**Hand-over after the visit to the switch builder**

The customer builds data centre switches and wants a 400G optical transceiver module for the front panels. It turns eight electrical lanes of 50 Gbit/s into four optical lanes of 100 Gbit/s and back, over 500 m of single-mode fibre at 1310 nm. Technicians swap it by hand with the switch running. Volume is 200,000 a year. It is a middle-priced product, and buyers compare offers.

**Fixed by the host (QSFP-DD Type 2)**
- In the cage: 18.35 x 8.5 mm, within 0.1 mm, and 58.2 mm long.
- Card edge: 16.4 x 1.0 mm, 76 contacts at 0.8 mm pitch, 2.25 mm below the label-side face.
- A sprung tab in each cage wall catches the module 20 mm inside the mouth.
- A heat sink rides on the face opposite the label with 25 N. It needs a flat 13 mm wide.
- Outside the cage: within 19 x 13.5 mm and 35 mm long, grip excepted.

**Port**
- MPO-12 plug to IEC 61754-7, with an angled ferrule to IEC 61754-5. The plug's spring pushes with 10 N.

**Use**
- Cages stand side by side and stacked, full of cables. One finger must release the module, and the release must return by itself. The grip ends 40 to 55 mm beyond the body.
- Insertion takes up to 90 N. The latched module must hold 90 N, the grip 50 N and a plugged cable 50 N.
- Supply 3.3 V, 12 W at most; case at 0 to 70 °C.
- 75 g at most.
- Radio noise must stay inside.

**The maker**
- An optical module house. Fibre alignment is its scarcest labour, so nothing after it may need adjusting by hand, and a faulty unit must open again undamaged.
- Its board supplier keeps copper 0.3 mm from any routed edge.

**Design reasoning**

**What the cage leaves me**

The host fixes the outside, so I work inwards. I measure x from the front end, and z from the lowest face of the nose. The heat face is then at z 3.4, the label face at 11.9 and the top of the nose at 13.5. The card lies between z 8.65 and 9.65.

Four forces matter: 90 N on the card edge at insertion, 90 N on the latch, 50 N on the grip and 50 N on the cable. The plug also pushes the ferrule inwards with 10 N, and none of this may reach the fibres.

A tube with the board slid in would have no seam, but board, fibres and ferrule hang together after alignment and cannot be threaded in safely. I split the housing at z 8, on the port's axis, and lay everything into the lower half. That half is the top shell, since it faces the heat sink in service. The bottom shell closes it on the label side.

Both shells are die-cast zinc, plated with copper and nickel. Machining 400,000 aluminium shells a year does not suit the price. A solid zinc envelope would weigh about 117 g (17.4 cm³ at 6.7 g/cm³), so the castings are cored out, with floors down to 0.7 mm. The module comes to 60 g.

Screws at all four corners will not fit. Beside the card only 0.98 mm is left on each side, and an M1.6 head is 3.2 mm across. So the bottom shell has two toes that go under hooks of the top shell at the card end, and two M1.6 x 10 screws close it at the nose. The toes are 0.03 mm oversize and lever tight. Two screws also let a faulty unit be opened again.

**Releasing it among the cables**

A swinging bail is the usual alternative. With a grip 40 mm beyond the body it would sweep about 40 mm up or down, into the neighbouring row. I choose a straight pull: a U-shaped slider of 0.4 mm stainless strip with a soft tab moulded over its bridge.

The cage's tabs drop behind shoulders at x 38.2. Each slider arm dips 0.8 mm there, then rises to a wedge. Pulled 2 mm, the wedge passes under the tab and lifts it. Its crest stays about 0.08 mm inside the shell's side, and a 0.3 mm chamfer on the shoulder lifts the tab the rest of the way. The latch pocket reaches in to 7.78 mm from the middle, but a card 16.4 mm wide reaches 8.2 mm. The board therefore narrows to 14 mm from x 34.

Two springs in the nose return the slider. With 0.3 mm wire, 1.3 mm mean diameter and 22 active coils, the rate is 70,000 x 0.3⁴ / (8 x 1.3³ x 22) = 1.47 N/mm each. They are compressed 1.3 mm at rest and 3.3 mm at full pull, so the pair gives 3.8 N and 9.7 N. I estimate the drag of the cage's tabs at 6.8 N.

The slider's legs stop on the top shell at rest, and its heels stop on the bottom shell after 2 mm. Further pull draws the module out. The strip must be quarter-hard, with a yield strength of about 515 MPa. I estimate that the bridge yields near 80 N. Annealed strip at 230 MPa would bring that down to about 36 N, below the 50 N asked.

The tab is TPU. Its two straps, 2.3 mm wide and about 1.9 mm thick, carry 25 N each at about 6 MPa.

**Heat and light through the same board**

The processor takes 6 W of the module's 9 W. It sits on the heat side of the board, over a pedestal in the top shell. Direct contact would need closer heights than a soldered chip gives, so a silicone putty pad of 11 x 10 x 1.5 mm is squeezed to 1.2 mm. At 10 W/mK it costs 6 W x 0.0012 / (10 x 0.00011) = 6.5 K. The same pad serves the optics, and a small one serves the core converter. The putty relaxes to 0.05 MPa, so the three pads press the board on the bottom shell's ledges with about 12 N.

The optics could stand on top of the board. But a fibre array 1.25 mm high under a cover roof of 0.65 mm needs 1.9 mm, and the shell leaves 1.45 mm. The heat would also have to cross 1 mm of laminate: at 0.3 W/mK over the base's area, the amplifier's 0.7 W alone costs about 20 K. So I cut a bay of 16 x 8 mm in the board and close part of it from the heat side with a metal base. A bench on the base brings the dies flush with the board. The lane bonds then run level, over about 0.5 mm.

The base is sintered bronze, ground on both faces and gold plated. Copper-tungsten would follow the chip's expansion better, at a higher price.

The fibres leave the arrays, dip through the rest of the bay and run about 24 mm to the ferrule. They hang in a bow 2.6 mm deep, which gives about 0.7 mm of slack for the play of board and ferrule.

**Where the forces go**

At insertion the card pushes on two posts of the top shell, which stand in notches of the board. Each post takes 45 N about 0.55 mm above the rim: 25 Nmm on a 1.5 mm post, or about 75 MPa, and 150 MPa if one post takes it all. Zinc yields near 220 MPa.

The plug pushes the ferrule against a 1 mm backstop in the shells, which takes the 10 N on about 14 mm², under 1 MPa. A cable tug goes through the receptacle's two hooks into a flange held in grooves of both shells. The flange bears on 7.5 mm² of zinc, at 7 MPa.

Conductive silicone cords in the seam and a slit collar round the fibre ribbon keep radio noise in.

**Making and closing it**

- The shells are cast with side slides for the pockets, then drilled; the top shell's heat face is skimmed and its holes tapped.
- The slider comes from a progressive die, with bends of one strip thickness inside. The tab is moulded onto it. The springs are coiled from stainless wire.
- The receptacle (PBT-GF30) and optics cover (PEI, entered in the model as PA6) are injection moulded. Pads, collar and label are cut with steel-rule dies, and the seam cord is cut to length.
- The board has eight layers with filled laser vias.
- Processor, dies, lenses, isolator, laser, fibre arrays, ferrule and screws are bought.

The processor is soldered first. Then the base is bonded, the optics are aligned and glued, and the cover goes on. The slider is pushed over the top shell's sides from the nose. Pads, cords and springs are laid in, then board, collar and port. The bottom shell is hooked on at a tilt of 7 degrees and closed, the screws are driven and the label is stuck on. Nothing is adjusted by hand after alignment.

**Against the hand-over note**

- Cage section and length: 18.35 x 8.5 mm and 58.2 mm at nominal size. Plating adds about 0.02 mm; castings are to be measured.
- Card edge: 16.4 x 1.0 mm, 2.25 mm below the label face: met. The 76 contacts are to be checked on the board's artwork.
- Outside the cage: 18.8 of 19 mm wide and 33.8 of 35 mm long, met. The height is 13.5 mm, met only at nominal size, so the castings must come out on the low side, and plating alone adds 0.02 mm. The nose must be drawn 13.3 mm high, which thins its roof by 0.2 mm.
- Heat face: 17.85 mm flat of the 13 mm needed, met. The pedestal behind it is 2.55 mm thick, and the 25 N bend it at about 3 MPa.
- Grip: 47 mm beyond the body at rest and 49 mm pulled, within 40 to 55 mm, met.
- Release and return: the return is not met by calculation, since the springs exceed the estimated drag only over the first 1 mm of the return. Springs and drag together can take the pull to about 16.5 N, past the 10 N that I hold comfortable. Stronger springs alone would take the pull past 2 x 6.8 = 13.6 N. So before release the wedges must be changed to bring the drag well below 5 N, and the springs to beat it all the way with a pull within 10 N, to be tested in a cage.
- Latch at 90 N: with the tab resting on the sunk arm, about 3.4 mm² of shoulder bears, at 27 MPa of zinc's 220 MPa. Met by calculation if the tabs cover the shoulders' full height; to be tested.
- Insertion at 90 N: met by calculation, at most 150 MPa against 220 MPa.
- Grip at 50 N: to be tested, and only with quarter-hard strip.
- Cable at 50 N: each hook sees 13 MPa of tension and up to about 70 MPa of bending, 83 MPa together. PBT-GF30 breaks near 130 MPa at room temperature but lower at 70 °C, so its hot strength must be worked out first. To be tested with a plug.
- Supply and power: 3.3 V and 9 W of the 12 W allowed (processor 6 W, amplifier 0.7 W, the rest 2.3 W), met.
- Swapping with the switch running: not shown; staggered contacts and inrush current must be worked out.
- Case at 0 to 70 °C: hot, I expect the photonic chip at 75 °C; both ends are to be tested.
- Mass: 60 g of the 75 g allowed, met.
- Port fit, 500 m reach and radio noise: to be tested.
- Reopening: met but for the label, which laps the two screw heads by 0.7 mm and must be renewed. Between the heads lie 12.4 - 2 x 0.7 = 11 mm, so the label must be cut 10 mm wide and its 12.9 mm recess narrowed to match, or it could still be stuck over a head.
- Price: not costed; parts, tools and labour must be added up before release.

The weak spots are my own, and stay open:
- A height error of 0.15 mm takes the pads' squeeze from 20% to 10 or 30%, so the stack of tolerances must be worked out.
- Only 0.3 mm of wall stands outside the screws' counterbores, which must open sideways if drilling breaks it.
- Bronze grows more than silicon, by about 3 µm over the 4 mm chip in 50 K, which may shift the alignment. The loss must be worked out, and the base made of copper-tungsten if it is too high.
- The 0.3 mm copper rule is met at the bay but lengthens the lane bonds, which I estimate to lose 0.45 dB in all; the link budget must take that in.
- The board needs a supplier that can stack laser vias, which the maker's has yet to confirm, and it still lacks fiducials and panel rails, which must be added.
- The slider's cut edges are not tumbled. They can cut a finger, so the slider must be tumbled before the tab is moulded on.
- No dust plug is included; one must be added.

None of these changes is in the model yet: it still has the 13.5 mm nose, the present wedges and springs, the wider label in its 12.9 mm recess and an untumbled slider, and it lacks a dust plug.

design.py (build123d, millimetres) builds the pieces and their assembly, and ends with product, the parts list, where each made piece names the folder of its shop programs. Its other words: bodies: what moves as one, the first standing still; joins: how the copies of a body hold; joints: a tree, each at 0 in the pose drawn; stops: copies that meet at the end of a range; springs: their two ends; cables: drawn only; order: each copy with the way it comes from, and how far; show: about six seconds of the product at work; stands: false if it is held, hung or bolted down; mounted: what a wall, door or bench holds; part_of: the larger machine; carries: the load of its use; yearly: how many are made in a year; spec: the ratings, loads, sizes and flows of such a product; turn: leaves its place by turning.

FILE: design.py
"""400G QSFP-DD DR4 optical transceiver, lying label side up: card edge at x = 0, fibre port and pull tab toward +x."""
from math import radians, tan

from build123d import *


# Outside: QSFP-DD Type 2
WIDTH, HEIGHT, LENGTH = 18.35, 8.5, 92
HALF = WIDTH / 2
NOSE_LOW = 0
HEAT = NOSE_LOW + 3.4  # the face that the cage's heat sink rides on
BACK = HEAT + HEIGHT
NOSE_HIGH = BACK + 1.6
SEAM = 8
NOSE_X, FIN_RAMP_X, BACK_RAMP_X, FIN_RAMP_R = 58.2, 62, 62.8, 4
EDGE_R = 0.25
FRONT_X = 13.3  # where the side walls begin, behind the host's connector
LIP_X, LIP_THIN, LIP_THICK = 5.5, 1.2, 1.9
TONGUE_X, TONGUE_W = 8, 13.2
HOOK_X, HOOK_END, HOOK_GAP, HOOK_LOW, HOOK_HIGH = 15.6, 17.2, 1.5, 10, 11.5
TOE_Z = HOOK_LOW + 0.03  # oversize: closing the shell levers its toes tight under the hooks
GROOVE_N, GROOVE_PITCH, GROOVE_W = 5, 2.45, 1.7  # cooling fins under the nose

# Inside the shells
DRAFT, END_DRAFT, POCKET_R, FLOOR_R, PLAY = 3, 1, 0.6, 0.3, 0.1
FLOOR, CEILING, NOSE_CEILING = HEAT + 0.7, BACK - 0.8, NOSE_HIGH - 1.1
LEDGE, RIM, BULKHEAD, TRACK_GAP = 0.45, 0.7, 1.2, 0.3
BARE = RIM + 0.3  # the board's margin without outer copper, on which ledge and rim bear
POST_X, POST_Y, POST_D, NOTCH = 24, 7.5, 1.5, 1.6
GASKET_X, GASKET_L, GASKET_D, GASKET_GROOVE = 46, 21, 0.6, (0.8, 0.45)

# Card edge: QSFP-DD paddle card, 2.25 from the label side's face
CARD_X, CARD_W, CARD_T, BEVEL, BEVEL_ANGLE = 1.2, 16.4, 1, 0.5, 30
CARD_HIGH = BACK - 2.25
CARD_LOW = CARD_HIGH - CARD_T
RIM_Z = CARD_LOW - PLAY  # the thermal pads press the board on the bottom shell's ledges
WAIST_X, WAIST_W, BOARD_END, BOARD_R = 34, 14, 68, 0.5
BAY_X, BAY_L, BAY_W = 41, 16, 8  # the opening in which the optics stand, and through which the fibres dip

# Latch
STRIP, BEND_R, CORNER_R, STROKE, SLIDE_PLAY = 0.4, 0.4, 0.25, 2, 0.2
LEG_R = 1.2
ARM_Y, ARM_Z, ARM_H, TIP_H = HALF - PLAY, 7.1, 5.6, 2.6  # ARM_Y: the outer face, sunk by its side play
ARM_LOW, ARM_HIGH = ARM_Z - ARM_H / 2, ARM_Z + ARM_H / 2
POCKET_Y = ARM_Y - STRIP - PLAY
SHOULDER_X, TIP_X, TIP_GAP = 38.2, 36.3, 0.3  # the QSFP-DD cage's tab catches behind the shoulder
LEAD_OUT = 0.3  # on the shoulder's edge: it lifts the cage's tab the rest of the way
DIP, DIP_X, DIP_ANGLE, WEDGE_X, WEDGE_ANGLE = 0.8, 42, 30, 38.2, 40
CREST, TIP_IN = 0.15, 0.3  # past the wedge's crest the tip turns in, as a lead-in for the cage
ARM_X = SHOULDER_X + 0.3
TANG_L, TANG_H = 1.5, 0.9  # runs behind a lip of the bottom shell and keeps the arm in
WINDOW_X, WINDOW_END, WINDOW_H, LUG_X, LUG_H, LUG_Y = 70, 73.7, 2.4, 73, 1.4, 6.85
EAR_X, EAR_L, EAR_H = 72.3, 2.2, 0.9
RELIEF_X, RELIEF_L, RELIEF_H = 72, 5, 0.6
BRIDGE_X, BRIDGE_Z, HEEL_X, HEEL_Z = 82.3, NOSE_LOW + 0.6, 88.4, 6.2  # sunk, so that the tab stays within the QSFP-DD nose
KEY_HOLE_X, KEY_HOLE_D, KEY_HOLE_PITCH, KEY_HOLE_N = 90.2, 2, 3.2, 5  # inside the tab
SPRING_D, SPRING_WIRE, SPRING_COILS, SPRING_FREE, SPRING_L, SPRING_Y = 1.6, 0.3, 22, 11.5, 10.2, 7.6

# Pull tab: x from its root
TAB_L, TAB_W, TAB_ROOT_T, STRAP_W, TAB_R, TAB_END_R, TAB_EDGE_R = 50.6, 18.8, 2, 2.3, 5.2, 120, 0.4
TAB_BAR, GRIP_X, TAB_WINDOW_R, GRIP_RIM, DISH = 4.3, 36.8, 1.8, 2.5, 0.4
WAVE = [(0, 0, TAB_ROOT_T), (18, 0, TAB_ROOT_T), (33, 3, 4.9), (TAB_L, 1, 2.7)]  # x, underside, upper side
WAVE_R = 30
DIMPLE_X, DIMPLE_D, DIMPLE_DEPTH = 15.2, 1.3, 0.15

# Screws and label
SCREW_X, SCREW_Y, SCREW_D, SCREW_L, HEAD_D, HEAD_H = 85, 7.1, 1.6, 10, 3.2, 1.3
SCREW_HOLE, COUNTERBORE_D, COUNTERBORE_DEPTH = 1.7, 3.5, 1.5
TAP_DRILL = 1.25  # tapped through; the slider's bridge covers the holes
LABEL_X, LABEL_L, LABEL_W, LABEL_T, LABEL_R = 77.2, 22, 12.4, 0.1, 0.5
RECESS_X, RECESS_L, RECESS_W, RECESS_DEPTH = 77.5, 23.5, 12.9, 0.15

# Port, on the seam's level: MPO-12 to IEC 61754-7, MT ferrule to IEC 61754-5
OPTICAL_X, CATCH = 81.3, 8.3  # the ferrule's face, and from there to the latches' catch
PLUG_W, PLUG_H, KEY_W, BARB_GAP, SLEEVE_W, SLEEVE_H = 9.7, 5.05, 2.6, 8.4, 12.8, 7.8
FERRULE, FERRULE_FLANGE, KEEPER_L, POLISH = (8, 6.4, 2.5), (2, 7, 3), 1, 8
PIN_D, PIN_PITCH, PIN_OUT, FIBRE_PITCH = 0.7, 4.6, 2.3, 0.25
SHIELD, SHIELD_SEAT, SHIELD_WINDOW, SHIELD_SLIT = (1.5, 7, 4.6), (1.8, 7.6, 3.8), (3.8, 1.9), 0.8  # the squeeze shuts the slit only
PORT_WALL, BACKSTOP, RIBBON_SLOT = 0.8, 1, (4.4, 1.6)
FERRULE_X = OPTICAL_X - FERRULE[0]
KEEPER_X = FERRULE_X - KEEPER_L
SHIELD_X = KEEPER_X - BACKSTOP - SHIELD_SEAT[0]
ROOM_END = SHIELD_X - PORT_WALL
FLANGE_X, FLANGE, NECK = FERRULE_X + FERRULE_FLANGE[0] + PLAY, (1.5, 11.3, 3), (8.6, 4.6)
ROOT, ROOT_T, GUIDE_L = -1.4, 1, 7.5  # the wall that latches and guides stand on, from the ferrule's face
LATCH_H, LATCH_R, BARB_L, TIP_CHAMFER, FLEX_X, MOUTH_X = 2.4, 0.5, 2.2, (0.9, 0.5), 86, 87.4
CHANNEL_H = LATCH_H + 4 * PLAY  # the latches' room in the shells
SOCKET_H = PLUG_H / 2 + PORT_WALL + 2 * PLAY  # the receptacle's room in each shell
GATE_X, GATE_ROOM = ROOT + PLAY, (2.6, 5, 0.6)  # the receptacle's gate, and the bottom shell's pocket for its vestige

# On the board
DSP_X, DSP_W, DSP_H, CORE_X, CORE = 26, 12, 1.5, 35, (4, 5.6)  # CORE: the converter of the processor's core rail
BASE_X, BASE, BASE_R = BAY_X - 1, (11, 10.4, DSP_H), 1
PAD, PAD_R, PAD_SQUEEZE = (11, 10, 1.5), 1, 0.3
PAD_XS = (DSP_X, BASE_X + BASE[0] / 2)
PEDESTAL = CARD_LOW - DSP_H - PAD[2] + PAD_SQUEEZE
COVER_X, COVER, COVER_WALL = BAY_X - 2, (12.5, 12, 1.3), 0.65
DIE_X, DIE_Y, DIE_W, DIE_T = BAY_X + 0.05, 1.85, 3.4, 0.75
BENCH, BENCH_W = CARD_HIGH - DIE_T, BAY_W - 0.6  # the base's raised top, which brings the dies flush with the board
CHIP, AMPLIFIER, DIODES = (4, DIE_W, DIE_T), (1.5, DIE_W, DIE_T), (0.6, 3, DIE_T)
BEAM, CLADDING, AIR = 0.7, 0.06, 0.03  # the light's height over the bench; glass and air between a receiving core and its diode
ARRAY_H, TX_W, TX_Y, RX_PITCH, RELIEF = 1.25, 1.8, 1.05, 0.75, 0.8
TX_X, DIODES_X, RX_X, ARRAY_END = DIE_X + CHIP[0], DIE_X + 1.6, DIE_X + 2.3, DIE_X + 7
LENS, ISOLATOR, LASER, LASER_Y = (0.9, 1.4, 1.2), (1, 1.4, 1.2), (1.8, 1.4, 0.6), 2.8
LENS_XS, ISOLATOR_X, LASER_X = (TX_X + 0.4, TX_X + 2.8), TX_X + 1.55, TX_X + 4
BOW = 2.6  # the fibres' slack hangs toward the heat face
BOND_PAD, BOND_PITCH, BOND_N, SIDE_PITCH = 0.5, 0.3, 25, 0.4
BOND_EDGE = 0.3  # from the lanes' pads to the bay: as near as copper may lie to a routed edge
BOND_X, SIDE_BOND_Y = BAY_X - BOND_EDGE - BOND_PAD / 2, BAY_W / 2 + 0.6
CHIP_BONDS, AMPLIFIER_BONDS = ([DIE_X + 0.2 + k * SIDE_PITCH for k in range(count)] for count in (10, 6))
LASER_BONDS = (LASER_X + 0.5, LASER_X + 1.4)

FOOT = (Align.MIN, Align.CENTER, Align.MIN)
CENTRED = (Align.CENTER, Align.CENTER, Align.MIN)
AXIAL = (Align.MIN, Align.CENTER, Align.CENTER)


def block(x0, x1, y0, y1, z0, z1):
    return Solid.make_box(x1 - x0, y1 - y0, z1 - z0, Plane((x0, y0, z0)))


def both_sides(*shapes):
    return [*shapes, *(s.mirror(Plane.XZ) for s in shapes)]


def drafted(x0, x1, w, z0, z1, y=0):
    """A cored pocket with round corners that narrows from z0 to its floor at z1."""
    with BuildPart() as pocket:
        with BuildSketch(Plane(((x0 + x1) / 2, y, z0), x_dir=(1, 0, 0), z_dir=(0, 0, z1 - z0))):
            RectangleRounded(x1 - x0, w, POCKET_R)
        extrude(amount=abs(z1 - z0), taper=DRAFT)
        fillet(pocket.faces().sort_by(Axis.Z, reverse=z1 < z0)[-1].edges(), FLOOR_R)
    return pocket.part


def board_plan(x0, x1, more, z0, z1, cored=False):
    """The board's stepped outline, wider by `more` a side, from z0 to z1."""
    wide, narrow, step = CARD_W / 2 + more, WAIST_W / 2 + more, WAIST_X + more
    side = [(x0, -wide), (step, -wide), (step, -narrow), (x1, -narrow)]
    with BuildPart() as prism:
        with BuildSketch(Plane((0, 0, z0), x_dir=(1, 0, 0), z_dir=(0, 0, z1 - z0))) as plan:
            Polygon(*side, *[(x, -y) for x, y in side[::-1]], align=None)
            fillet(plan.vertices().filter_by(lambda v: cored or v.X > x0 + 1), BOARD_R)
        extrude(amount=abs(z1 - z0), taper=DRAFT if cored else 0)
        if cored:
            fillet(prism.faces().sort_by(Axis.Z, reverse=z1 < z0)[-1].edges(), FLOOR_R)
    return prism.part


def plate(length, width, thick, r):
    with BuildPart() as flat:
        with BuildSketch():
            RectangleRounded(length, width, r)
        extrude(amount=thick)
    return flat.part


def track_room(x):
    """Keeps a bulkhead off the tracks that pass it."""
    y = CARD_W / 2 - LEDGE
    return block(x - 1, x + BULKHEAD + 1, -y, y, CARD_LOW - TRACK_GAP, CARD_HIGH + TRACK_GAP)


def latch_pockets():
    """Where the slider's arms dip in, so that the cage's tabs can drop behind the shoulders."""
    y, low, high = POCKET_Y - DIP, ARM_LOW - SLIDE_PLAY, ARM_HIGH + SLIDE_PLAY
    tip = TIP_H / 2 + SLIDE_PLAY + PLAY
    with BuildPart() as lead_out:
        with BuildSketch(Plane.XY.offset(low)):
            Polygon((SHOULDER_X - 2 * LEAD_OUT, HALF), (SHOULDER_X, HALF - LEAD_OUT), (SHOULDER_X, HALF), align=None)
        extrude(amount=high - low)
    return both_sides(block(SHOULDER_X, DIP_X + STROKE + 0.3, y, HALF, low, high),
                      block(TIP_X - TIP_GAP, SHOULDER_X, y, HALF, ARM_Z - tip, ARM_Z + tip), lead_out.part)


def arm_pockets(end):
    return both_sides(block(DIP_X, end, POCKET_Y, HALF, ARM_LOW - SLIDE_PLAY, ARM_HIGH + SLIDE_PLAY))


def port_pockets(way):
    """One shell's half of the seats for shield, ferrule and receptacle, with the backstop left between them."""
    def seat(x0, x1, w, h):
        return block(x0, x1, -w / 2, w / 2, SEAM - h / 2, SEAM + h / 2)
    socket_x, latch_w = OPTICAL_X + ROOT - ROOT_T - POCKET_R, PLUG_W + 2 * PORT_WALL
    socket_z = SEAM + way * SOCKET_H
    with BuildPart() as notch:  # the screws pass the latches' room in the open, so that no foil of zinc stands between them
        with BuildSketch(Plane.XY.offset(SEAM)), Locations((SCREW_X, 0)):
            SlotCenterToCenter(2 * SCREW_Y, SCREW_HOLE, rotation=90)
        extrude(amount=CHANNEL_H / 2, both=True)
    return [seat(ROOM_END - 1, KEEPER_X, *RIBBON_SLOT), seat(SHIELD_X, SHIELD_X + SHIELD_SEAT[0], *SHIELD_SEAT[1:]),
            seat(KEEPER_X, FLANGE_X, *(size + 2 * PLAY for size in FERRULE_FLANGE[1:])),
            seat(FLANGE_X - PLAY, FLANGE_X + FLANGE[0] + PLAY, *(size + 2 * PLAY for size in FLANGE[1:])),
            seat(FLANGE_X - PLAY, socket_x + 1, *(size + 2 * PLAY for size in NECK)),
            drafted(socket_x, OPTICAL_X, latch_w + 0.6, SEAM, socket_z), drafted(socket_x + 1, MOUTH_X + 1, PLUG_W + 0.6, SEAM, socket_z),
            seat(socket_x + 1, MOUTH_X + 1, latch_w + 0.6, CHANNEL_H), notch.part,
            drafted(FLEX_X, MOUTH_X + 1, SLEEVE_W - 0.4, SEAM, SEAM + way * (CHANNEL_H / 2 + FLOOR_R)),  # room for the latches to spread
            drafted(MOUTH_X, LENGTH + 2, SLEEVE_W + 0.4, SEAM, SEAM + way * SLEEVE_H / 2)]  # room for the MPO plug's sleeve


def port_end(low, parting, high):
    """A shell's end from the side, drafted both ways from the die's parting."""
    return [(LENGTH - abs(z - parting) * tan(radians(END_DRAFT)), z) for z in (low, parting, high)]


def top_casting():
    bridge_z, tab_z = BRIDGE_Z + STRIP + SLIDE_PLAY, TAB_ROOT_T + 2 * SLIDE_PLAY
    lip_y = CARD_W / 2 + PLAY
    with BuildPart() as shell:
        with BuildSketch(Plane.XZ) as side:
            Polygon((0, HEAT + 0.3), (0.3, HEAT), (NOSE_X, HEAT), (FIN_RAMP_X, NOSE_LOW), (BRIDGE_X - 1.3, NOSE_LOW),
                    (BRIDGE_X - 0.8, bridge_z), (HEEL_X - 0.2, bridge_z), (HEEL_X - 0.2, tab_z),
                    *port_end(tab_z, FLOOR, SEAM), (HOOK_X, SEAM),
                    (HOOK_X, HOOK_LOW), (HOOK_END, HOOK_LOW), (HOOK_END, HOOK_HIGH), (FRONT_X, HOOK_HIGH),
                    (FRONT_X - 0.2, HEAT + LIP_THICK), (LIP_X + LIP_THICK - LIP_THIN, HEAT + LIP_THICK),
                    (LIP_X, HEAT + LIP_THIN), (0, HEAT + LIP_THIN), align=None)
            fillet(side.vertices().filter_by(lambda v: v.X == FIN_RAMP_X), FIN_RAMP_R)
            fillet(side.vertices().sort_by_distance((FRONT_X, HEAT + LIP_THICK))[0], FLOOR_R)
        extrude(amount=HALF, both=True)
        fillet(shell.edges().filter_by(Axis.X).filter_by_position(Axis.Z, HEAT - 0.01, HEAT + 0.01), EDGE_R)
        # two hooks stay beside the card; the rim under the board locates the bottom shell
        add(block(0, HOOK_END, -lip_y, lip_y, RIM_Z, BACK), mode=Mode.SUBTRACT)
        add(board_plan(HOOK_X, BOARD_END, 0, SEAM, RIM_Z))
        add([board_plan(FRONT_X + BULKHEAD, ROOM_END, -RIM, RIM_Z, PEDESTAL, cored=True), track_room(FRONT_X)], mode=Mode.SUBTRACT)
        # the floor is cored out, but for the pedestal under the thermal pads
        for x0, x1 in ((FRONT_X + BULKHEAD + 0.5, PAD_XS[0] - PAD[0] / 2 - 0.5), (PAD_XS[1] + PAD[0] / 2 + 0.5, ROOM_END - 0.5)):
            add(drafted(x0, x1, WAIST_W - 2 * RIM - 1, PEDESTAL, FLOOR), mode=Mode.SUBTRACT)
        with Locations((POST_X, POST_Y, PEDESTAL), (POST_X, -POST_Y, PEDESTAL)):
            Cone(POST_D / 2 + 0.06, POST_D / 2 - 0.02, CARD_HIGH - 0.1 - PEDESTAL, align=CENTRED)
        for k in range(GROOVE_N):
            add(drafted(NOSE_X - 2, LENGTH + 2, GROOVE_W, NOSE_LOW, HEAT, y=(k - GROOVE_N // 2) * GROOVE_PITCH), mode=Mode.SUBTRACT)
        add(port_pockets(-1) + latch_pockets() + arm_pockets(LENGTH), mode=Mode.SUBTRACT)
        spring, gasket_y = SPRING_D / 2 + PLAY, WAIST_W / 2
        leg_z = ARM_LOW - SLIDE_PLAY
        with BuildSketch(Plane.XZ.offset(POCKET_Y), Plane.XZ.offset(-HALF)) as leg:  # room for the slider's legs, and their stop at rest
            Polygon((BRIDGE_X, 0), (LENGTH, 0), (LENGTH, ARM_Z), (BRIDGE_X - 2 * LEG_R, ARM_Z), (BRIDGE_X - 2 * LEG_R, leg_z), (BRIDGE_X, leg_z), align=None)
            fillet(leg.vertices().sort_by_distance((BRIDGE_X, leg_z))[0], LEG_R)
        extrude(amount=HALF - POCKET_Y, mode=Mode.SUBTRACT)
        add(both_sides(block(RELIEF_X, RELIEF_X + RELIEF_L, POCKET_Y, HALF, ARM_LOW - SLIDE_PLAY - RELIEF_H, ARM_Z),
                       block(EAR_X - PLAY, LUG_X + SPRING_L, SPRING_Y - spring, HALF, ARM_Z - spring, SEAM),
                       block(HEEL_X + STROKE - PLAY, LENGTH, lip_y, HALF, HEEL_Z + PLAY, SEAM),  # the bottom shell's stops
                       block(GASKET_X - 0.2, GASKET_X + GASKET_L + 0.2, gasket_y, gasket_y + GASKET_GROOVE[0], SEAM - GASKET_GROOVE[1], SEAM)),
            mode=Mode.SUBTRACT)
    return shell.part


def make_top_shell():
    with BuildPart() as part:
        add(top_casting())
        with Locations((SCREW_X, SCREW_Y, SEAM), (SCREW_X, -SCREW_Y, SEAM)):
            Hole(SCREW_D / 2, SEAM - NOSE_LOW)
    return part.part


def tang_groove():
    """Over the latch pocket; its outer wall is the lip, with a lead-in for the tang."""
    inner, lip, low, high = POCKET_Y - DIP, ARM_Y - DIP + PLAY, ARM_HIGH + SLIDE_PLAY, ARM_HIGH + TANG_H + SLIDE_PLAY
    with BuildPart() as groove:
        with BuildSketch(Plane.YZ.offset(SHOULDER_X)):
            Polygon((inner, SEAM), (POCKET_Y, SEAM), (POCKET_Y, low), (lip, low + 0.3), (lip, high), (inner, high), align=None)
        extrude(amount=TANG_L + STROKE + 0.6)
    return groove.part

def bottom_casting():
    toe_x, toe_y = HOOK_X + PLAY, CARD_W / 2 + 2 * PLAY
    with BuildPart() as shell:
        with BuildSketch(Plane.XZ):
            Polygon((TONGUE_X, CEILING), (FRONT_X, CEILING), (FRONT_X + CEILING - TOE_Z, TOE_Z), (HOOK_END, TOE_Z), (HOOK_END, SEAM),
                    *port_end(SEAM, SEAM + SLEEVE_H / 2, NOSE_HIGH),
                    (BACK_RAMP_X, NOSE_HIGH), (NOSE_X, BACK), (TONGUE_X + 0.4, BACK), (TONGUE_X, BACK - 0.4), align=None)
        extrude(amount=HALF, both=True)
        fillet(shell.edges().filter_by(lambda e: abs(e.center().Y) > HALF - 0.01 and e.bounding_box().min.Z > BACK - 0.01), EDGE_R)
        # the tongue over the card, and the toes that go under the hooks
        with BuildSketch(Plane.XY.offset(TOE_Z)):
            Polygon((TONGUE_X, TONGUE_W / 2 - 0.5), (TONGUE_X + 0.5, TONGUE_W / 2), (FRONT_X, TONGUE_W / 2), (FRONT_X, CARD_W / 2),
                    (HOOK_END + HOOK_GAP, CARD_W / 2), (HOOK_END + HOOK_GAP, HALF), (TONGUE_X, HALF), align=None)
            mirror(about=Plane.XZ)
        extrude(amount=BACK - TOE_Z, mode=Mode.SUBTRACT)
        with BuildSketch(Plane.XZ.offset(toe_y), Plane.XZ.offset(-HALF)):
            Polygon((toe_x, SEAM + 0.3), (HOOK_END, SEAM), (HOOK_END, TOE_Z), (toe_x, TOE_Z), align=None)
        extrude(amount=HALF - toe_y)
        add(board_plan(HOOK_X, BOARD_END + PLAY, PLAY, SEAM, CARD_HIGH), mode=Mode.SUBTRACT)
        add([board_plan(HOOK_END + BULKHEAD, ROOM_END, -LEDGE, SEAM, CEILING, cored=True), track_room(HOOK_END)], mode=Mode.SUBTRACT)
        add(drafted(BACK_RAMP_X, ROOM_END - 0.5, WAIST_W - 2 * LEDGE - 1, CEILING, NOSE_CEILING), mode=Mode.SUBTRACT)
        add(port_pockets(1) + latch_pockets() + arm_pockets(HEEL_X + STROKE), mode=Mode.SUBTRACT)
        gate_x, (length, width, depth) = OPTICAL_X + GATE_X, GATE_ROOM
        add(drafted(gate_x - length / 2, gate_x + length / 2, width, SEAM, SEAM + SOCKET_H + depth), mode=Mode.SUBTRACT)
        add(both_sides(block(EAR_X - SLIDE_PLAY, EAR_X + EAR_L + STROKE + 0.3, POCKET_Y, HALF, ARM_HIGH, ARM_HIGH + EAR_H + SLIDE_PLAY),
                       tang_groove(), drafted(SHIELD_X, KEEPER_X + 2.2, 2.6, SEAM, NOSE_CEILING, y=5.7)), mode=Mode.SUBTRACT)
        add(both_sides(block(HEEL_X + STROKE, LENGTH, toe_y, HALF, HEEL_Z + SLIDE_PLAY, SEAM)))  # stops for the slider's heels
        add(Pos(RECESS_X, 0, NOSE_HIGH - RECESS_DEPTH) * plate(RECESS_L, RECESS_W, RECESS_DEPTH, LABEL_R), mode=Mode.SUBTRACT)
    return shell.part


def make_bottom_shell():
    with BuildPart() as part:
        add(bottom_casting())
        with Locations((SCREW_X, SCREW_Y, NOSE_HIGH), (SCREW_X, -SCREW_Y, NOSE_HIGH)):
            CounterBoreHole(SCREW_HOLE / 2, COUNTERBORE_D / 2, COUNTERBORE_DEPTH, NOSE_HIGH - SEAM)
    return part.part


def arm_path():
    """The middle of an arm's strip in plan, from the port's end to the wedge's tip."""
    y = ARM_Y - STRIP / 2
    return [(LENGTH, y), (DIP_X, y), (DIP_X - DIP / tan(radians(DIP_ANGLE)), y - DIP),
            (WEDGE_X, y - DIP), (WEDGE_X - (DIP + CREST) / tan(radians(WEDGE_ANGLE)), y + CREST), (TIP_X, y - TIP_IN)]


def arm_outline():
    """An arm from the side, from the bridge's front round the tip to the port's end."""
    low, high = ARM_Z - TIP_H / 2, ARM_Z + TIP_H / 2
    return [(BRIDGE_X, ARM_LOW), (ARM_X, ARM_LOW), (ARM_X, low), (TIP_X, low), (TIP_X, high), (ARM_X, high),
            (ARM_X, ARM_HIGH + TANG_H), (ARM_X + TANG_L, ARM_HIGH + TANG_H), (ARM_X + TANG_L, ARM_HIGH),
            (EAR_X, ARM_HIGH), (EAR_X, ARM_HIGH + EAR_H), (EAR_X + EAR_L, ARM_HIGH + EAR_H), (EAR_X + EAR_L, ARM_HIGH),
            (HEEL_X, ARM_HIGH), (HEEL_X, HEEL_Z), (LENGTH, HEEL_Z)]


def bridge():
    """The channel that joins the arms; the tab is moulded round its end and through its holes."""
    y, z = ARM_Y - STRIP / 2, BRIDGE_Z + STRIP / 2
    with BuildPart() as channel:
        with BuildSketch(Plane.YZ.offset(BRIDGE_X)):
            with BuildLine():
                FilletPolyline((-y, ARM_LOW), (-y, z), (y, z), (y, ARM_LOW), radius=BEND_R + STRIP / 2)
            trace(line_width=STRIP)
        extrude(amount=LENGTH - BRIDGE_X)
        with Locations((KEY_HOLE_X, 0, z)), GridLocations(0, KEY_HOLE_PITCH, 1, KEY_HOLE_N):
            Hole(KEY_HOLE_D / 2, STRIP)
    return channel.part


def make_slider():
    y, r = ARM_Y - STRIP / 2, BEND_R + STRIP / 2
    with BuildPart() as slider:
        with BuildSketch():
            with BuildLine():
                FilletPolyline(*arm_path(), radius=r)
            trace(line_width=STRIP)
        extrude(amount=BACK)
        with BuildSketch(Plane.XZ) as side:
            Polygon((BRIDGE_X, TAB_ROOT_T), *arm_outline(), (LENGTH, TAB_ROOT_T), align=None)
            leg, *corners = side.vertices().filter_by(lambda v: v.Y > TAB_ROOT_T + 0.1).sort_by_distance((BRIDGE_X, ARM_LOW))
            fillet(corners, CORNER_R)
            fillet(side.vertices().sort_by_distance(leg)[0], LEG_R)
            with Locations((WINDOW_X, ARM_Z)):
                RectangleRounded(WINDOW_END - WINDOW_X, WINDOW_H, CORNER_R, align=AXIAL[:2], mode=Mode.SUBTRACT)
        extrude(amount=-HALF, mode=Mode.INTERSECT)
        with BuildSketch(Plane.XY.offset(ARM_Z)):  # the lug that the spring pushes on
            with BuildLine():
                FilletPolyline((WINDOW_END + 1, y), (LUG_X - STRIP / 2, y), (LUG_X - STRIP / 2, LUG_Y), radius=r)
            trace(line_width=STRIP)
        extrude(amount=LUG_H / 2, both=True)
        mirror(about=Plane.XZ)
        add(bridge())
    return slider.part


def wave(mix, lift=0):
    """A line along the tab from the side: 0 is its underside, 1 its upper side."""
    points = [(x, low + mix * (high - low) + lift) for x, low, high in WAVE]
    (x0, z0), (x1, z1) = points[-2:]
    return [(-30, points[0][1]), *points[1:-1], (2 * x1 - x0, 2 * z1 - z0)]


def above(line):
    """All that lies above a line from wave()."""
    with BuildPart() as room:
        with BuildSketch(Plane.XZ):
            with BuildLine():
                FilletPolyline(*line, radius=WAVE_R)
                Polyline(line[-1], (line[-1][0], 40), (line[0][0], 40), line[0])
            make_face()
        extrude(amount=40, both=True)
    return room.part


def tab_shape():
    with BuildPart() as tab:
        with BuildSketch() as plan:
            Rectangle(TAB_L + 1, TAB_W, align=AXIAL[:2])
            with Locations((TAB_L - TAB_END_R, 0)):
                Circle(TAB_END_R, mode=Mode.INTERSECT)
            fillet(plan.vertices().filter_by(lambda v: v.X > GRIP_X and abs(v.Y) > TAB_R), TAB_R)
            with Locations((TAB_BAR, 0)):
                Rectangle(GRIP_X - TAB_BAR, TAB_W - 2 * STRAP_W, align=AXIAL[:2], mode=Mode.SUBTRACT)
            for x, r in ((TAB_BAR, 0.5), (GRIP_X, TAB_WINDOW_R)):
                fillet(plan.vertices().filter_by(lambda v: abs(v.X - x) < 0.01), r)
        extrude(amount=10)
        add(above(wave(0)), mode=Mode.INTERSECT)
        add(above(wave(1)), mode=Mode.SUBTRACT)
        flanks = tab.faces().filter_by(lambda f: abs(f.normal_at().Z) < 0.01 and f.center().X > 0.01)
        fillet(flanks.edges().filter_by(Axis.Z, reverse=True), TAB_EDGE_R)
        (x0, _, z0), (x1, _, z1) = WAVE[-2:]
        with BuildSketch(Plane((x1, 0, z1), x_dir=(x1 - x0, 0, z1 - z0), z_dir=(z1 - z0, 0, x0 - x1))):  # the dish for the finger
            with Locations((-GRIP_RIM, 0)):
                RectangleRounded(x1 - x0, TAB_W - 2 * GRIP_RIM, TAB_R - GRIP_RIM, align=(Align.MAX, Align.CENTER))
        extrude(amount=DISH, taper=40, mode=Mode.SUBTRACT)
        with Locations((DIMPLE_X, (STRAP_W - TAB_W) / 2, TAB_ROOT_T - DIMPLE_DEPTH)):  # the dimple on one strap
            Cylinder(DIMPLE_D / 2, 1, align=CENTRED, mode=Mode.SUBTRACT)
    return tab.part


def make_pull_tab():
    with BuildPart() as tab:
        add(tab_shape())
        add(Pos(-HEEL_X) * bridge(), mode=Mode.SUBTRACT)
    return tab.part


def make_spring():
    with BuildPart() as spring:
        with BuildSketch():
            Circle(SPRING_D / 2)
            Circle(SPRING_D / 2 - SPRING_WIRE, mode=Mode.SUBTRACT)
        extrude(amount=SPRING_L)
    return spring.part


def make_receptacle():
    """About the port's axis, from the ferrule's face. The key is toward the heat face; the plug's sleeve locks the latches."""
    back, high, wide, tip = FLANGE_X - OPTICAL_X, PLUG_H / 2 + PORT_WALL, PLUG_W / 2 + PORT_WALL, CATCH + BARB_L
    foot = ROOT - ROOT_T / 2
    with BuildPart() as port:
        with BuildSketch(), Locations((foot, 0)):
            Rectangle(ROOT_T, 2 * wide)
        extrude(amount=high, both=True, taper=END_DRAFT)
        with Locations((back, 0, 0)):
            Box(*FLANGE, align=AXIAL)
            Box(foot - back, *NECK, align=AXIAL)
        with BuildSketch(Plane.XZ):  # the plates that guide the plug
            Polygon((foot, PLUG_H / 2 - 0.01), (GUIDE_L - 0.5, PLUG_H / 2 + 0.08), (GUIDE_L, PLUG_H / 2 + 0.3),
                    (GUIDE_L, high + PLAY), (foot, high + PLAY), align=None)
            mirror(about=Plane.XZ)
        extrude(amount=BARB_GAP / 2 - PLAY, both=True)
        add(block(ROOT, GUIDE_L, -KEY_W / 2, KEY_W / 2, -high - 1, 0), mode=Mode.SUBTRACT)
        with BuildSketch() as latch:  # the latches, rounded at the root, with lead-ins for the plug and its sleeve
            inner, root = PLUG_W / 2, ROOT - 0.05
            Polygon((foot, inner - 0.6), (root, inner - 0.6), (root, inner), (CATCH - 0.25, inner), (CATCH + 0.25, BARB_GAP / 2),
                    (CATCH + 0.9, BARB_GAP / 2), (tip, inner), (tip, wide - TIP_CHAMFER[1]), (tip - TIP_CHAMFER[0], wide),
                    (foot, wide), align=None)
            fillet(latch.vertices().sort_by_distance((root, inner))[0], LATCH_R)
            mirror(about=Plane.XZ)
        extrude(amount=LATCH_H / 2, both=True)
        with BuildSketch(Plane.YZ.offset(back)):  # the window in which the ferrule floats
            Rectangle(FERRULE[1] + 2 * PLAY, FERRULE[2] + 2 * PLAY)
        extrude(amount=ROOT - back, taper=-0.6, mode=Mode.SUBTRACT)
    return port.part


def make_ferrule():
    """With its pin keeper and guide pins, from the keeper's back."""
    face = KEEPER_L + FERRULE[0]
    with BuildPart() as ferrule:
        Box(face + 1, *FERRULE[1:], align=AXIAL)
        split(bisect_by=Plane.YZ.offset(face).rotated((0, POLISH, 0)), keep=Keep.BOTTOM)
        Box(KEEPER_L + FERRULE_FLANGE[0], *FERRULE_FLANGE[1:], align=AXIAL)
        with BuildSketch(Plane.YZ), GridLocations(PIN_PITCH, 0, 2, 1):
            Circle(PIN_D / 2)
        extrude(amount=face + PIN_OUT)
        chamfer(ferrule.edges().group_by(Axis.X)[-1], 0.2)
    return ferrule.part


def make_ribbon_shield():
    thick, wide, high = SHIELD
    with BuildPart() as shield:
        with BuildSketch():
            RectangleRounded(high, wide, 0.5)
            RectangleRounded(*SHIELD_WINDOW, 0.4, rotation=90, mode=Mode.SUBTRACT)
            Rectangle(SHIELD_SLIT, wide, align=(Align.CENTER, Align.MIN), mode=Mode.SUBTRACT)
        extrude(amount=thick)
    return shield.part


def board_outline():
    side = [(0, CARD_W / 2), (WAIST_X - CARD_X, CARD_W / 2), (WAIST_X - CARD_X, WAIST_W / 2), (BOARD_END - CARD_X, WAIST_W / 2)]
    with BuildSketch() as outline:
        Polygon(*[(x, -y) for x, y in side], *side[::-1], align=None)
        fillet(outline.vertices().filter_by(lambda v: v.X > 0), BOARD_R)
        with Locations([(POST_X - CARD_X, y * (POST_Y + 1)) for y in (1, -1)]):  # notches for the shell's posts
            SlotCenterToCenter(2, NOTCH, rotation=90, mode=Mode.SUBTRACT)
        with Locations((BAY_X - CARD_X, 0)):
            RectangleRounded(BAY_L, BAY_W, BOARD_R, align=AXIAL[:2], mode=Mode.SUBTRACT)
    return outline.face()


def make_board():
    """Label side down, as it is built: x from the card's edge."""
    with BuildPart() as board:
        extrude(board_outline(), amount=CARD_T, dir=(0, 0, 1))
        with BuildSketch(Plane.XZ), Locations((0, CARD_T / 2)):
            for way in (1, -1):
                Polygon((0, way * CARD_T / 2), (BEVEL, way * CARD_T / 2), (0, way * (CARD_T / 2 - BEVEL * tan(radians(BEVEL_ANGLE)))), align=None)
        extrude(amount=CARD_W, both=True, mode=Mode.SUBTRACT)
    return board.part


def make_label():
    return plate(LABEL_L, LABEL_W, LABEL_T, LABEL_R)


def make_thermal_pad():
    return plate(*PAD, PAD_R)


def make_converter_pad():
    return plate(*CORE, PAD[2], PAD_R)


def make_optical_base(stock=0):
    """From its underside; the bench stands in the board's bay. With stock: as sintered, before both faces are ground."""
    length, _, thick = BASE
    with BuildPart() as base:
        with BuildSketch(Plane.XY.offset(-stock)):
            RectangleRounded(*BASE[:2], BASE_R)
        extrude(amount=thick + stock)
        with BuildSketch(Plane.XY.offset(thick)), Locations((length / 2, 0)):
            RectangleRounded(BASE_X + length - BAY_X - PLAY, BENCH_W, BOARD_R, align=(Align.MAX, Align.CENTER))
        extrude(amount=BENCH - CARD_LOW + stock)
    return base.part


def make_gasket():
    with BuildPart() as cord:
        with BuildSketch(Plane.YZ):
            Circle(GASKET_D / 2)
        extrude(amount=GASKET_L)
    return cord.part


def cover_room():
    """Open at the far end, where the fibres leave."""
    length, width, high = COVER
    return drafted(COVER_WALL, length + 1, width - 2 * COVER_WALL, 0, high - COVER_WALL)


def make_optics_cover():
    length, width, high = COVER
    with BuildPart() as cover:
        with BuildSketch() as plan:
            Rectangle(length, width, align=AXIAL[:2])
            fillet(plan.vertices().group_by(Axis.X)[0], 1)
        extrude(amount=high, taper=END_DRAFT)
        add(cover_room(), mode=Mode.SUBTRACT)
    return cover.part


def make_processor():
    with BuildPart() as chip:
        Box(DSP_W, DSP_W, DSP_H / 2, align=CENTRED)
        add(plate(DSP_W - 1, DSP_W - 1, DSP_H, 0.5))
    return chip.part


def make_die(size):
    with BuildPart() as die:
        Box(*size, align=FOOT)
    return die.part


def make_laser():
    """The diode on its ceramic carrier."""
    with BuildPart() as laser:
        Box(*LASER, align=FOOT)
        Box(1, 0.3, BEAM + 0.05, align=FOOT)
    return laser.part


def make_lens():
    with BuildPart() as lens:
        Box(LENS[0] - 0.1, *LENS[1:], align=FOOT)
        with BuildSketch(Plane.XY.offset(BEAM)):
            with Locations((LENS[0] / 2, 0)):
                Circle(LENS[0] / 2)
            split(bisect_by=Plane.XZ)
        revolve(axis=Axis((0, 0, BEAM), (1, 0, 0)))
    return lens.part


def fibre_array(length, width, core, nose):
    """Grooved block and lid; behind the lid a wedge of soft resin relieves the fibres."""
    with BuildPart() as array:
        with BuildSketch(Plane.XZ):
            Polygon((0, 0), (length, 0), (length, core + 0.15), (length - RELIEF, ARRAY_H), *nose, align=None)
        extrude(amount=width / 2, both=True)
    return array.part


def make_transmit_array():
    return fibre_array(ARRAY_END - TX_X, TX_W, BEAM, [(0, ARRAY_H)])


def make_receive_array():
    """The fibres overhang the photodiodes, and their slanted ends turn the light down."""
    under, reach = DIE_T + AIR, RX_X - DIODES_X - DIODES[0] / 2
    return fibre_array(ARRAY_END - RX_X, DIODES[1], under + CLADDING, [(ARRAY_H - under - reach, ARRAY_H), (-reach, under), (0, under)])


def make_screw():
    """ISO 7045 pan head with a cross recess."""
    with BuildPart() as screw:
        with BuildSketch(Plane.XZ):
            with BuildLine():
                Polyline((0, HEAD_H), (0, -SCREW_L), (SCREW_D / 2 - 0.2, -SCREW_L), (SCREW_D / 2, 0.2 - SCREW_L),
                         (SCREW_D / 2, 0), (HEAD_D / 2, 0), (HEAD_D / 2, 0.7))
                RadiusArc((HEAD_D / 2, 0.7), (0, HEAD_H), -2.5)
            make_face()
        revolve(axis=Axis.Z)
        for turn in (0, 90):
            with BuildSketch(Plane.XZ.rotated((0, 0, turn))):
                Polygon((-0.9, HEAD_H), (-0.25, 0.3), (0.25, 0.3), (0.9, HEAD_H), align=None)
            extrude(amount=0.2, both=True, mode=Mode.SUBTRACT)
    return screw.part

if __name__ == "__main__":
    spring, pad, gasket, lens, screw = make_spring(), make_thermal_pad(), make_gasket(), make_lens(), make_screw()
    gasket_y, gasket_z = WAIST_W / 2 + GASKET_GROOVE[0] / 2, SEAM - GASKET_GROOVE[1] / 2
    assembly = Compound(children=[
        Location() * make_top_shell(),  # Top shell-1
        Location() * make_bottom_shell(),  # Bottom shell-1
        Location() * make_slider(),  # Slider-1
        Pos(HEEL_X) * make_pull_tab(),  # Pull tab-1
        *[Pos(LUG_X, y, ARM_Z) * Rot(0, 90, 0) * spring for y in (-SPRING_Y, SPRING_Y)],  # Spring
        *[Pos(SCREW_X, y, NOSE_HIGH - COUNTERBORE_DEPTH) * screw for y in (-SCREW_Y, SCREW_Y)],  # Screw
        Pos(LABEL_X, 0, NOSE_HIGH - RECESS_DEPTH) * make_label(),  # Label-1
        *[Pos(GASKET_X, y, gasket_z) * gasket for y in (-gasket_y, gasket_y)],  # Gasket
        *[Pos(x, 0, PEDESTAL) * pad for x in PAD_XS],  # Thermal pad
        Pos(CORE_X, 0, PEDESTAL) * make_converter_pad(),  # Converter pad-1
        Pos(CARD_X, 0, CARD_HIGH) * Rot(180, 0, 0) * make_board(),  # Board-1
        Pos(DSP_X, 0, CARD_LOW) * Rot(180, 0, 0) * make_processor(),  # Processor-1
        Pos(BASE_X + BASE[0] / 2, 0, CARD_LOW - BASE[2]) * make_optical_base(),  # Optical base-1
        Pos(DIE_X, DIE_Y, BENCH) * make_die(CHIP),
        Pos(LASER_X, LASER_Y, BENCH) * make_laser(),  # Laser-1
        *[Pos(x, LASER_Y, BENCH) * lens for x in LENS_XS],  # Lens
        Pos(ISOLATOR_X, LASER_Y, BENCH) * make_die(ISOLATOR),  # Isolator-1
        Pos(TX_X, TX_Y, BENCH) * make_transmit_array(),  # Transmit array-1
        Pos(DIE_X, -DIE_Y, BENCH) * make_die(AMPLIFIER),  # Amplifier-1
        Pos(DIODES_X, -DIE_Y, BENCH) * make_die(DIODES),
        Pos(RX_X, -DIE_Y, BENCH) * make_receive_array(),  # Receive array-1
        Pos(COVER_X, 0, CARD_HIGH) * make_optics_cover(),  # Optics cover-1
        Pos(SHIELD_X, 0, SEAM) * Rot(0, 90, 0) * make_ribbon_shield(),  # Ribbon shield-1
        Pos(KEEPER_X, 0, SEAM) * make_ferrule(),  # Ferrule-1
        Pos(OPTICAL_X, 0, SEAM) * make_receptacle(),  # Receptacle-1
    ])


def fibre(y, core, position):
    """G.657.A2 fibre from an array to the ferrule, in a slack bow. Seen from the plug, key up, position 1 is on the left."""
    start, end = Vector(ARRAY_END, y, BENCH + core), Vector(KEEPER_X, (6.5 - position) * FIBRE_PITCH, SEAM)
    way = [(start, (1, 0, 0)), ((start + end) / 2 - (0, 0, BOW), (end - start).normalized()), (end, (1, 0, 0))]
    return {"d": 0.2, "finish": "#e8d9a0 plastic", "through": [["module", list(point), list(heading)] for point, heading in way]}


def bond(a, b, drop=0):
    """A low wedge bond of gold ribbon, from the level of the board and the dies."""
    way = (Vector(b) - Vector(a)).normalized()
    return {"d": 0.05, "finish": "gold",
            "through": [["module", [*a, CARD_HIGH], [way.X, way.Y, 0.5]], ["module", [*b, CARD_HIGH - drop], [way.X, way.Y, -0.5]]]}


BOND_YS = [(k - BOND_N // 2) * BOND_PITCH for k in range(BOND_N)]
DIE_PAD, DIE_SIDE = 0.06, DIE_Y + DIE_W / 2 - 0.1
FOURS = (-1.5, -0.5, 0.5, 1.5)
ON_BASE = ["Photonic chip-1", "Laser-1", "Isolator-1", "Lens-1", "Lens-2", "Amplifier-1", "Photodiodes-1", "Receive array-1", "Transmit array-1"]
PADS = ["Thermal pad-1", "Thermal pad-2", "Converter pad-1"]
UP, DOWN = [0, 0, 1], [0, 0, -1]

product = {
    "name": "400G QSFP-DD DR4 optical transceiver",
    "yearly": 200000,
    "part_of": "network switch",
    "stands": False,
    "mounted": ["Top shell-1", "Bottom shell-1"],  # slid into the cage, whose tabs hold both shells by their shoulders
    "pieces": {
        "Top shell": {"folder": "top_shell", "material": "zinc", "finish": "nickel"},
        "Bottom shell": {"folder": "bottom_shell", "material": "zinc", "finish": "nickel"},
        "Slider": {"folder": "slider", "material": "stainless steel 304", "finish": "stainless steel"},  # quarter-hard strip
        "Pull tab": {"folder": "pull_tab", "material": "TPU", "finish": "#a27fd8 plastic"},
        "Spring": {"folder": "spring", "material": "stainless steel 304", "finish": "stainless steel"},  # hard-drawn wire, stress relieved
        "Label": {"folder": "label", "material": "PET", "finish": "white plastic"},
        "Gasket": {"folder": "gasket", "material": "silicone", "finish": "grey rubber"},
        "Thermal pad": {"folder": "thermal_pad", "material": "silicone", "finish": "#8fa9c8 rubber"},  # putty of 10 W/mK, which relaxes to 0.05 MPa
        "Converter pad": {"folder": "converter_pad", "material": "silicone", "finish": "#8fa9c8 rubber"},  # the same putty
        "Ribbon shield": {"folder": "ribbon_shield", "material": "silicone", "finish": "grey rubber"},  # nickel-graphite filled
        "Board": {"folder": "board", "material": "FR4", "finish": "#6f9a45 plastic"},  # low-loss laminate
        "Optical base": {"folder": "optical_base", "material": "sintered bronze", "finish": "gold"},
        "Optics cover": {"folder": "optics_cover", "material": "PA6", "finish": "black plastic"},  # PEI
        "Receptacle": {"folder": "receptacle", "material": "PBT-GF30", "finish": "black plastic"},
        "Screw": {"bought": "ISO7045 M1.6x10"},  # with a thread-locking patch
        "Processor": {"bought": "400G PAM4 DSP chip with modulator drivers and DC blocks, BGA 12 x 12, 0.8 V 6 W",
                      "material": "silicon", "finish": "nickel", "grams": 0.6},
        "Photonic chip": {"bought": "silicon photonic chip, four modulators, each with bias heater and monitor diode, 1310 nm",
                          "material": "silicon", "finish": "#3a4060 plastic", "grams": 0.05},
        "Laser": {"bought": "DFB laser diode on carrier, 1310 nm 70 mW", "material": "ceramic", "finish": "gold", "grams": 0.01},
        "Lens": {"bought": "moulded glass micro lens 1.4 x 1.2", "material": "glass", "finish": "clear", "grams": 0.002},
        "Isolator": {"bought": "garnet optical isolator 1310 nm", "material": "glass", "finish": "dark grey plastic", "grams": 0.01},
        "Amplifier": {"bought": "four-channel transimpedance amplifier die, 3.3 V 0.7 W", "material": "silicon", "finish": "#3a4060 plastic", "grams": 0.005},
        "Photodiodes": {"bought": "array of four PIN photodiodes on carrier", "material": "ceramic", "finish": "gold", "grams": 0.002},
        "Transmit array": {"bought": "four-fibre V-groove array, butt end", "material": "glass", "finish": "clear", "grams": 0.02},
        "Receive array": {"bought": "four-fibre V-groove array, 45 degree end", "material": "glass", "finish": "clear", "grams": 0.02},
        "Ferrule": {"bought": "MT-12 APC ferrule with guide pins and keeper", "material": "PPS-GF40", "finish": "dark grey plastic", "grams": 0.35},
    },
    "bodies": {"module": ["Top shell-1"], "release": ["Slider-1", "Pull tab-1"]},
    "joins": [["Pull tab-1", "Slider-1", "overmould"], ["Label-1", "Bottom shell-1", "glue"],
              *[[copy, "Top shell-1", "glue"] for copy in PADS],  # by their own tack
              ["Processor-1", "Board-1", "solder"], ["Optical base-1", "Board-1", "glue"], ["Optics cover-1", "Board-1", "glue"],
              ["Transmit array-1", "Photonic chip-1", "glue"], *[[copy, "Optical base-1", "glue"] for copy in ON_BASE]],
    "joints": [{"name": "pull", "type": "slide", "on": "module", "moves": "release", "at": [LUG_X, 0, ARM_Z], "axis": [1, 0, 0], "range": [0, STROKE]}],
    "stops": [{"joint": "pull", "at": at, "between": ["Slider-1", shell]} for at, shell in ((0, "Top shell-1"), (STROKE, "Bottom shell-1"))],
    "springs": [{"copy": f"Spring-{k}", "from": ["release", [LUG_X, y, ARM_Z]], "to": ["module", [LUG_X + SPRING_L, y, ARM_Z]]}
                for k, y in ((1, -SPRING_Y), (2, SPRING_Y))],
    # eight fibres, then the gold bond wires, which end on bare pads
    "cables": [*[fibre(TX_Y - k * FIBRE_PITCH, BEAM, 2.5 + k) for k in FOURS],
               *[fibre(-DIE_Y - k * RX_PITCH, DIE_T + AIR + CLADDING, 10.5 + k) for k in FOURS],
               *[bond([BAY_X - BOND_EDGE - DIE_PAD, side * y], [DIE_X + DIE_PAD, side * min(max(y, DIE_Y - DIE_W / 2 + DIE_PAD), DIE_SIDE)])
                 for side in (1, -1) for y in BOND_YS if y >= 0],
               *[bond([x, SIDE_BOND_Y], [x, DIE_SIDE]) for x in CHIP_BONDS],
               *[bond([x, -SIDE_BOND_Y], [(x + DIE_X + 0.3) / 2, -DIE_SIDE]) for x in AMPLIFIER_BONDS],
               *[bond([x, SIDE_BOND_Y], [x, LASER_Y + LASER[1] / 2 - 0.2], DIE_T - LASER[2]) for x in LASER_BONDS],
               *[bond([DIE_X + AMPLIFIER[0] - DIE_PAD, y], [DIODES_X + DIE_PAD, y])
                 for k in FOURS for y in (-DIE_Y - k * RX_PITCH + side * 0.1 for side in (1, -1))]],
    "order": [
        {"group": "engine", "steps": [
            {"put": ["Board-1"]}, {"put": ["Processor-1", "Optical base-1"], "from": DOWN, "travel": 5},
            *[{"put": [copy], "from": UP, "travel": 5} for copy in (*ON_BASE, "Optics cover-1")]]},
        {"group": "latch", "steps": [{"put": ["Slider-1"]}, {"put": ["Pull tab-1"], "from": [1, 0, 0], "travel": 10}]},  # moulded in place
        {"group": "port", "steps": [{"put": ["Ferrule-1"]}, {"put": ["Receptacle-1"], "from": [1, 0, 0], "travel": 12}]},
        {"put": ["Top shell-1"]},
        {"put": ["@latch"], "turn": {"at": [BRIDGE_X, 0, BRIDGE_Z + STRIP], "axis": [0, 1, 0], "angle": 15}, "from": [1, 0, 0], "travel": 60},
        {"put": [*PADS, "Gasket-1", "Gasket-2", "Spring-1", "Spring-2"], "from": UP, "travel": 10},
        # engine and port hang together by the fibres and are laid in as one, with the shield slipped over the ribbon
        {"put": ["@engine"], "from": UP, "travel": 10},
        {"put": ["Ribbon shield-1"], "from": UP, "travel": 10},
        {"put": ["@port"], "from": UP, "travel": 12},
        {"put": ["Bottom shell-1"], "turn": {"at": [HOOK_END, 0, HOOK_LOW], "axis": [0, -1, 0], "angle": 7}, "path": [[1.8, 0, 0.1], [0, 0, 10]]},
        {"put": ["Screw-1", "Screw-2"], "from": UP, "travel": 12},
        {"put": ["Label-1"], "from": UP, "travel": 5}],
    "show": [{"move": {"pull": at}, "seconds": seconds} for at, seconds in ((STROKE, 1.5), (0, 0.8), (STROKE, 1.5), (0, 0.8), (STROKE, 1), (0, 0.4))],
    "carries": [{"on": ["Top shell-1"], "newtons": 25, "way": UP}],  # the riding heat sink
    "spec": {"size": [HEEL_X + TAB_L, TAB_W, NOSE_HIGH], "grams": 60, "volts": 3.3, "watts": 9,
             "hot": {"Photonic chip-1": 75},  # its bias heaters take milliwatts; the base keeps it within 5 K of a case at 70 C
             "work": [{"drive": "pull", "by": "finger", "out": "pull", "travel": STROKE}],
             "loads": [{"joint": "pull", "newtons": 50},  # extraction
                       {"on": "Board-1", "newtons": 90, "way": [1, 0, 0], "at": [CARD_X, 0, CARD_LOW + CARD_T / 2]},  # insertion
                       {"on": "Ferrule-1", "newtons": 10, "way": [-1, 0, 0]},  # the plug's spring
                       {"on": "Receptacle-1", "newtons": 50, "way": [1, 0, 0], "at": [OPTICAL_X + CATCH, 0, SEAM]}]},  # a tug on the cable
}
